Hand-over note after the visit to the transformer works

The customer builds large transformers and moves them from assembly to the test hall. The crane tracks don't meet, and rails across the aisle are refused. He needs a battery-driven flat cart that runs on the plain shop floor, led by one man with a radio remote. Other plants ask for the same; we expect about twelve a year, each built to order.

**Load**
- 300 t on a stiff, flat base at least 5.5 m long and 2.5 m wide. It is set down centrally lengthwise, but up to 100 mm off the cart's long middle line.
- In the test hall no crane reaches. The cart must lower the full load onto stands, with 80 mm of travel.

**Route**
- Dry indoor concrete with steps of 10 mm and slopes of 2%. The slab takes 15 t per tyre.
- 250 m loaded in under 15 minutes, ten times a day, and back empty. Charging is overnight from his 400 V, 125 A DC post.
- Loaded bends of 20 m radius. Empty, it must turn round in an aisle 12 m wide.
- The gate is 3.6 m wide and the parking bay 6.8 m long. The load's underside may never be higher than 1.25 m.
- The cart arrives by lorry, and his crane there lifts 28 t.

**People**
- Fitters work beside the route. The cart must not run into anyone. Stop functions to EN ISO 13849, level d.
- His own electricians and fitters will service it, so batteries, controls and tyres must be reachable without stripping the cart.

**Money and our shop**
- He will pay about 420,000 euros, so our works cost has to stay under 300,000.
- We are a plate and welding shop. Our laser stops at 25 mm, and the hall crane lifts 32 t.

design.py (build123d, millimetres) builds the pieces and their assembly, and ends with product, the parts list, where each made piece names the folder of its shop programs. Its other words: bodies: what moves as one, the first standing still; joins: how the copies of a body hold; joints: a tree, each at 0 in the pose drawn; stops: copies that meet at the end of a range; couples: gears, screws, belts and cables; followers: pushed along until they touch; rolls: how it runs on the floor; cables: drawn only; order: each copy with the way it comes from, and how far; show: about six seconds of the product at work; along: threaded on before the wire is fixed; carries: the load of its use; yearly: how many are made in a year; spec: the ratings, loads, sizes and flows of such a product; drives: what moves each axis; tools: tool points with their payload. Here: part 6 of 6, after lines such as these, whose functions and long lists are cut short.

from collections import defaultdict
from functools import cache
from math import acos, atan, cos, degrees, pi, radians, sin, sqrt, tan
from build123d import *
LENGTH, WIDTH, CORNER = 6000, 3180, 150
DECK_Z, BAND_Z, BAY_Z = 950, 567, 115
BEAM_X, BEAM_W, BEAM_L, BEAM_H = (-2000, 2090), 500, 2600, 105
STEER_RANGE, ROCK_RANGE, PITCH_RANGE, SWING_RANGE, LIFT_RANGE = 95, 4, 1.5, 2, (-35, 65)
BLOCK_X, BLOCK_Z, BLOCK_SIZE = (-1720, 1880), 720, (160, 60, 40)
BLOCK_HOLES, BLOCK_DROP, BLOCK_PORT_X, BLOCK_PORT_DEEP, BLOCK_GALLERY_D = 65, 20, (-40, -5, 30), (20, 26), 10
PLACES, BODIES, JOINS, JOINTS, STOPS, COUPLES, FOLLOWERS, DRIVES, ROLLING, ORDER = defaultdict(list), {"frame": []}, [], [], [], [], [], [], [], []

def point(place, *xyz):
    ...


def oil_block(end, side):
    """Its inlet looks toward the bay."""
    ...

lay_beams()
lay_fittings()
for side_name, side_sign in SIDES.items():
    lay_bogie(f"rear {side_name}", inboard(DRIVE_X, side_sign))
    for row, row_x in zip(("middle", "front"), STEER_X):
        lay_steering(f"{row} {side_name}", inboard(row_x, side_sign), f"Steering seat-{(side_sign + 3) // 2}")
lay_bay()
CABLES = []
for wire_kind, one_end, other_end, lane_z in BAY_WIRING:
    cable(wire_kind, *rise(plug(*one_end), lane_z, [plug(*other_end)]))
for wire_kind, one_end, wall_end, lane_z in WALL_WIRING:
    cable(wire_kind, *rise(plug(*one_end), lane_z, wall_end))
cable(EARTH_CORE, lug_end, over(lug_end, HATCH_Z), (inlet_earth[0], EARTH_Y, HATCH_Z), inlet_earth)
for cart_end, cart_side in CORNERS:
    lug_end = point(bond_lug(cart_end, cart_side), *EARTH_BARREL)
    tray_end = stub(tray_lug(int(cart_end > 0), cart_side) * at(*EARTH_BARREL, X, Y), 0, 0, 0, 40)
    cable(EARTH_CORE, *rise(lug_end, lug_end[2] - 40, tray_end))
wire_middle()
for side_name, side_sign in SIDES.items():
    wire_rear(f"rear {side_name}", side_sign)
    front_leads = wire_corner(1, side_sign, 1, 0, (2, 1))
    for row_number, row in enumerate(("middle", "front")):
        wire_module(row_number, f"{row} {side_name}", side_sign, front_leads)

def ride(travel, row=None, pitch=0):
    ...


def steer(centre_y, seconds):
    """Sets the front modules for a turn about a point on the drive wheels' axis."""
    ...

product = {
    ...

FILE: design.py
    # 307 V DC, 200 A: two strings of three fused modules > isolator > 250 A fuse > battery block (insulation monitor, precharge). 50 mm2 cores.
    #   Battery block > a main contactor in each pole > bus block. The controller holds the sum of the drives under 200 A, by slowing on a slope.
    #   Bus block > inverters 1, 2 (arms) and 4, 5 (driven rockers), 80 A, 130 peak > traction motors, 16 mm2; resolvers and brakes by a second cable.
    #   Bus block > inverter 3 > pump motor (55 A), 35 s for a full lift; under way it only tops up the accumulators.
    #   Bus block > two dual drives (16 A, 40 peak) > four steering motors; one hybrid cable takes power, brake and resolver.
    #   Battery block < a charge contactor in each pole < charging inlet (125 A). The charge controller closes them only on a locked plug with
    #   its pilot, so the open inlet is dead. A plug in the inlet makes the safety controller drop both relays: the cart charges with its drives off.
    #   Neither pole is earthed. The cases are screwed to zinc-coated trays, each with an earth core to a bare stud on the frame; so has the inlet.
    # 24 V, 40 A: isolator's auxiliary outlet > converter.
    #   Fuse block, 20 A: the logic of the seven drives (3 A), four traction brakes (3.5 A each) and four steering brakes (0.7 A each).
    #   The traction brakes' cables pass through the brake release, just behind the near cover. To tow a dead cart, an outside 24 V supply is
    #   plugged into its free socket: while its hold-to-run switch is held, the four coils are fed from there and cut off from their inverters.
    #   Relay board, always on, 7 A: vehicle controller (display, buttons, fan, drain valves, battery monitors, battery block, CAN to the drives)
    #   and safety controller (radio with its two aerials, charge controller, input boxes, the accumulators' sensors, mirror contacts).
    #   Relay board, channels A (2.4 A) and B (1.4 A), one relay each: one main contactor, one torque-off input of every drive, which also
    #   drops its brake, and the valves (A) or their supply valve (B).
    # The input boxes read the stop buttons, scanners, contact edges, steering encoders, limit switches, height and pressure sensors,
    #   and work the lamps and sounders. Any stop, or loss of the radio, makes the safety controller drop both relays.
    #   The leading scanner is never muted. For docking, at 6 m/min and with the wheels steered under 30 degrees, only the part of its field that
    #   the contact edge covers is cut back; the strips ahead of the corners and the outer tyres stay live. The edge stops the cart within its overtravel.
    #   The flanks have no guard, so a turn with the wheels steered further, or a pivot, runs only at 6 m/min, on the radio's hold-to-run switch.
    #   The height sensors bar travel with the deck over 30 above its ride height, or over 55 when docking; the rest of the stroke lifts at a standstill and follows the floor.
    # Heat: about 1.5 kW in the bay leaves by its steel walls and by the fan's air, in at the front bulkhead and out at the rear.
    # Oil, 230 bar: pump > valve bank > four corners > oil blocks > rams. Under way the cross-over joins the rear corners, and the load stands on
    #   three points; it is shut for loading and lifting. The load's centre may lie 100 off the cart's middle line.
    #   The fifth section charges each arm's accumulator (35 bar of gas) by the load that the pressure sensors read, 40 to 150 bar. The accumulator
    #   is open to its preload cylinder, and keeps the wheel's load within 15% over the arm's whole swing; low pressure stops the cart.
    #   With the isolator off, two valves in the bank drain both accumulators to the tank, slowly enough for the burst valves to stay open.
    "cables": CABLES,
    "order": ORDER,
    # The rear bogies don't steer. The cart turns on 15 m or more with 300 t, on 8 m with 150 t, and pivots between its drive wheels only when empty.
    # It parks on the four motors' spring brakes; with the isolator off, only the driven rockers' two wheels are pressed down to hold it. For a tyre change it is jacked under the flanges of its cross girders;
    # a drive wheel is unscrewed from its outer face, drawn off its drum and lowered, while motor and gearbox stay in place.
    "show": [
        ride(400, "front"),
        ride(800, "middle"),
        ride(1100, pitch=-PITCH_RANGE),
        ride(1400, "rear"),
        ride(1700, pitch=PITCH_RANGE),
        ride(2000),
        steer(0, 1.2),
        {"light": True, "seconds": 0.4},
        steer(8000, 1.2),
    ],
    "spec": {
        "size": [LENGTH, WIDTH, DECK_Z + BEAM_H],
        "grams": 23000000,
        "volts": 307,
        "watts": 61000,
        "loads": [{"in": "Front barrel-1", "bar": 260}, {"joint": "front near steer", "newton_metres": 24000}],
        "flows": [{"of": "oil", "bar": 260, "bore": 5,
                   "in": point(oil_block(end, 1), BLOCK_SIZE[0] / 2 + 20, 0, BLOCK_SIZE[2] / 2),
                   "out": point(oil_block(end, 1), BLOCK_PORT_X[0], 0, BLOCK_SIZE[2] + 20)} for end in (-1, 1)],
    },
}
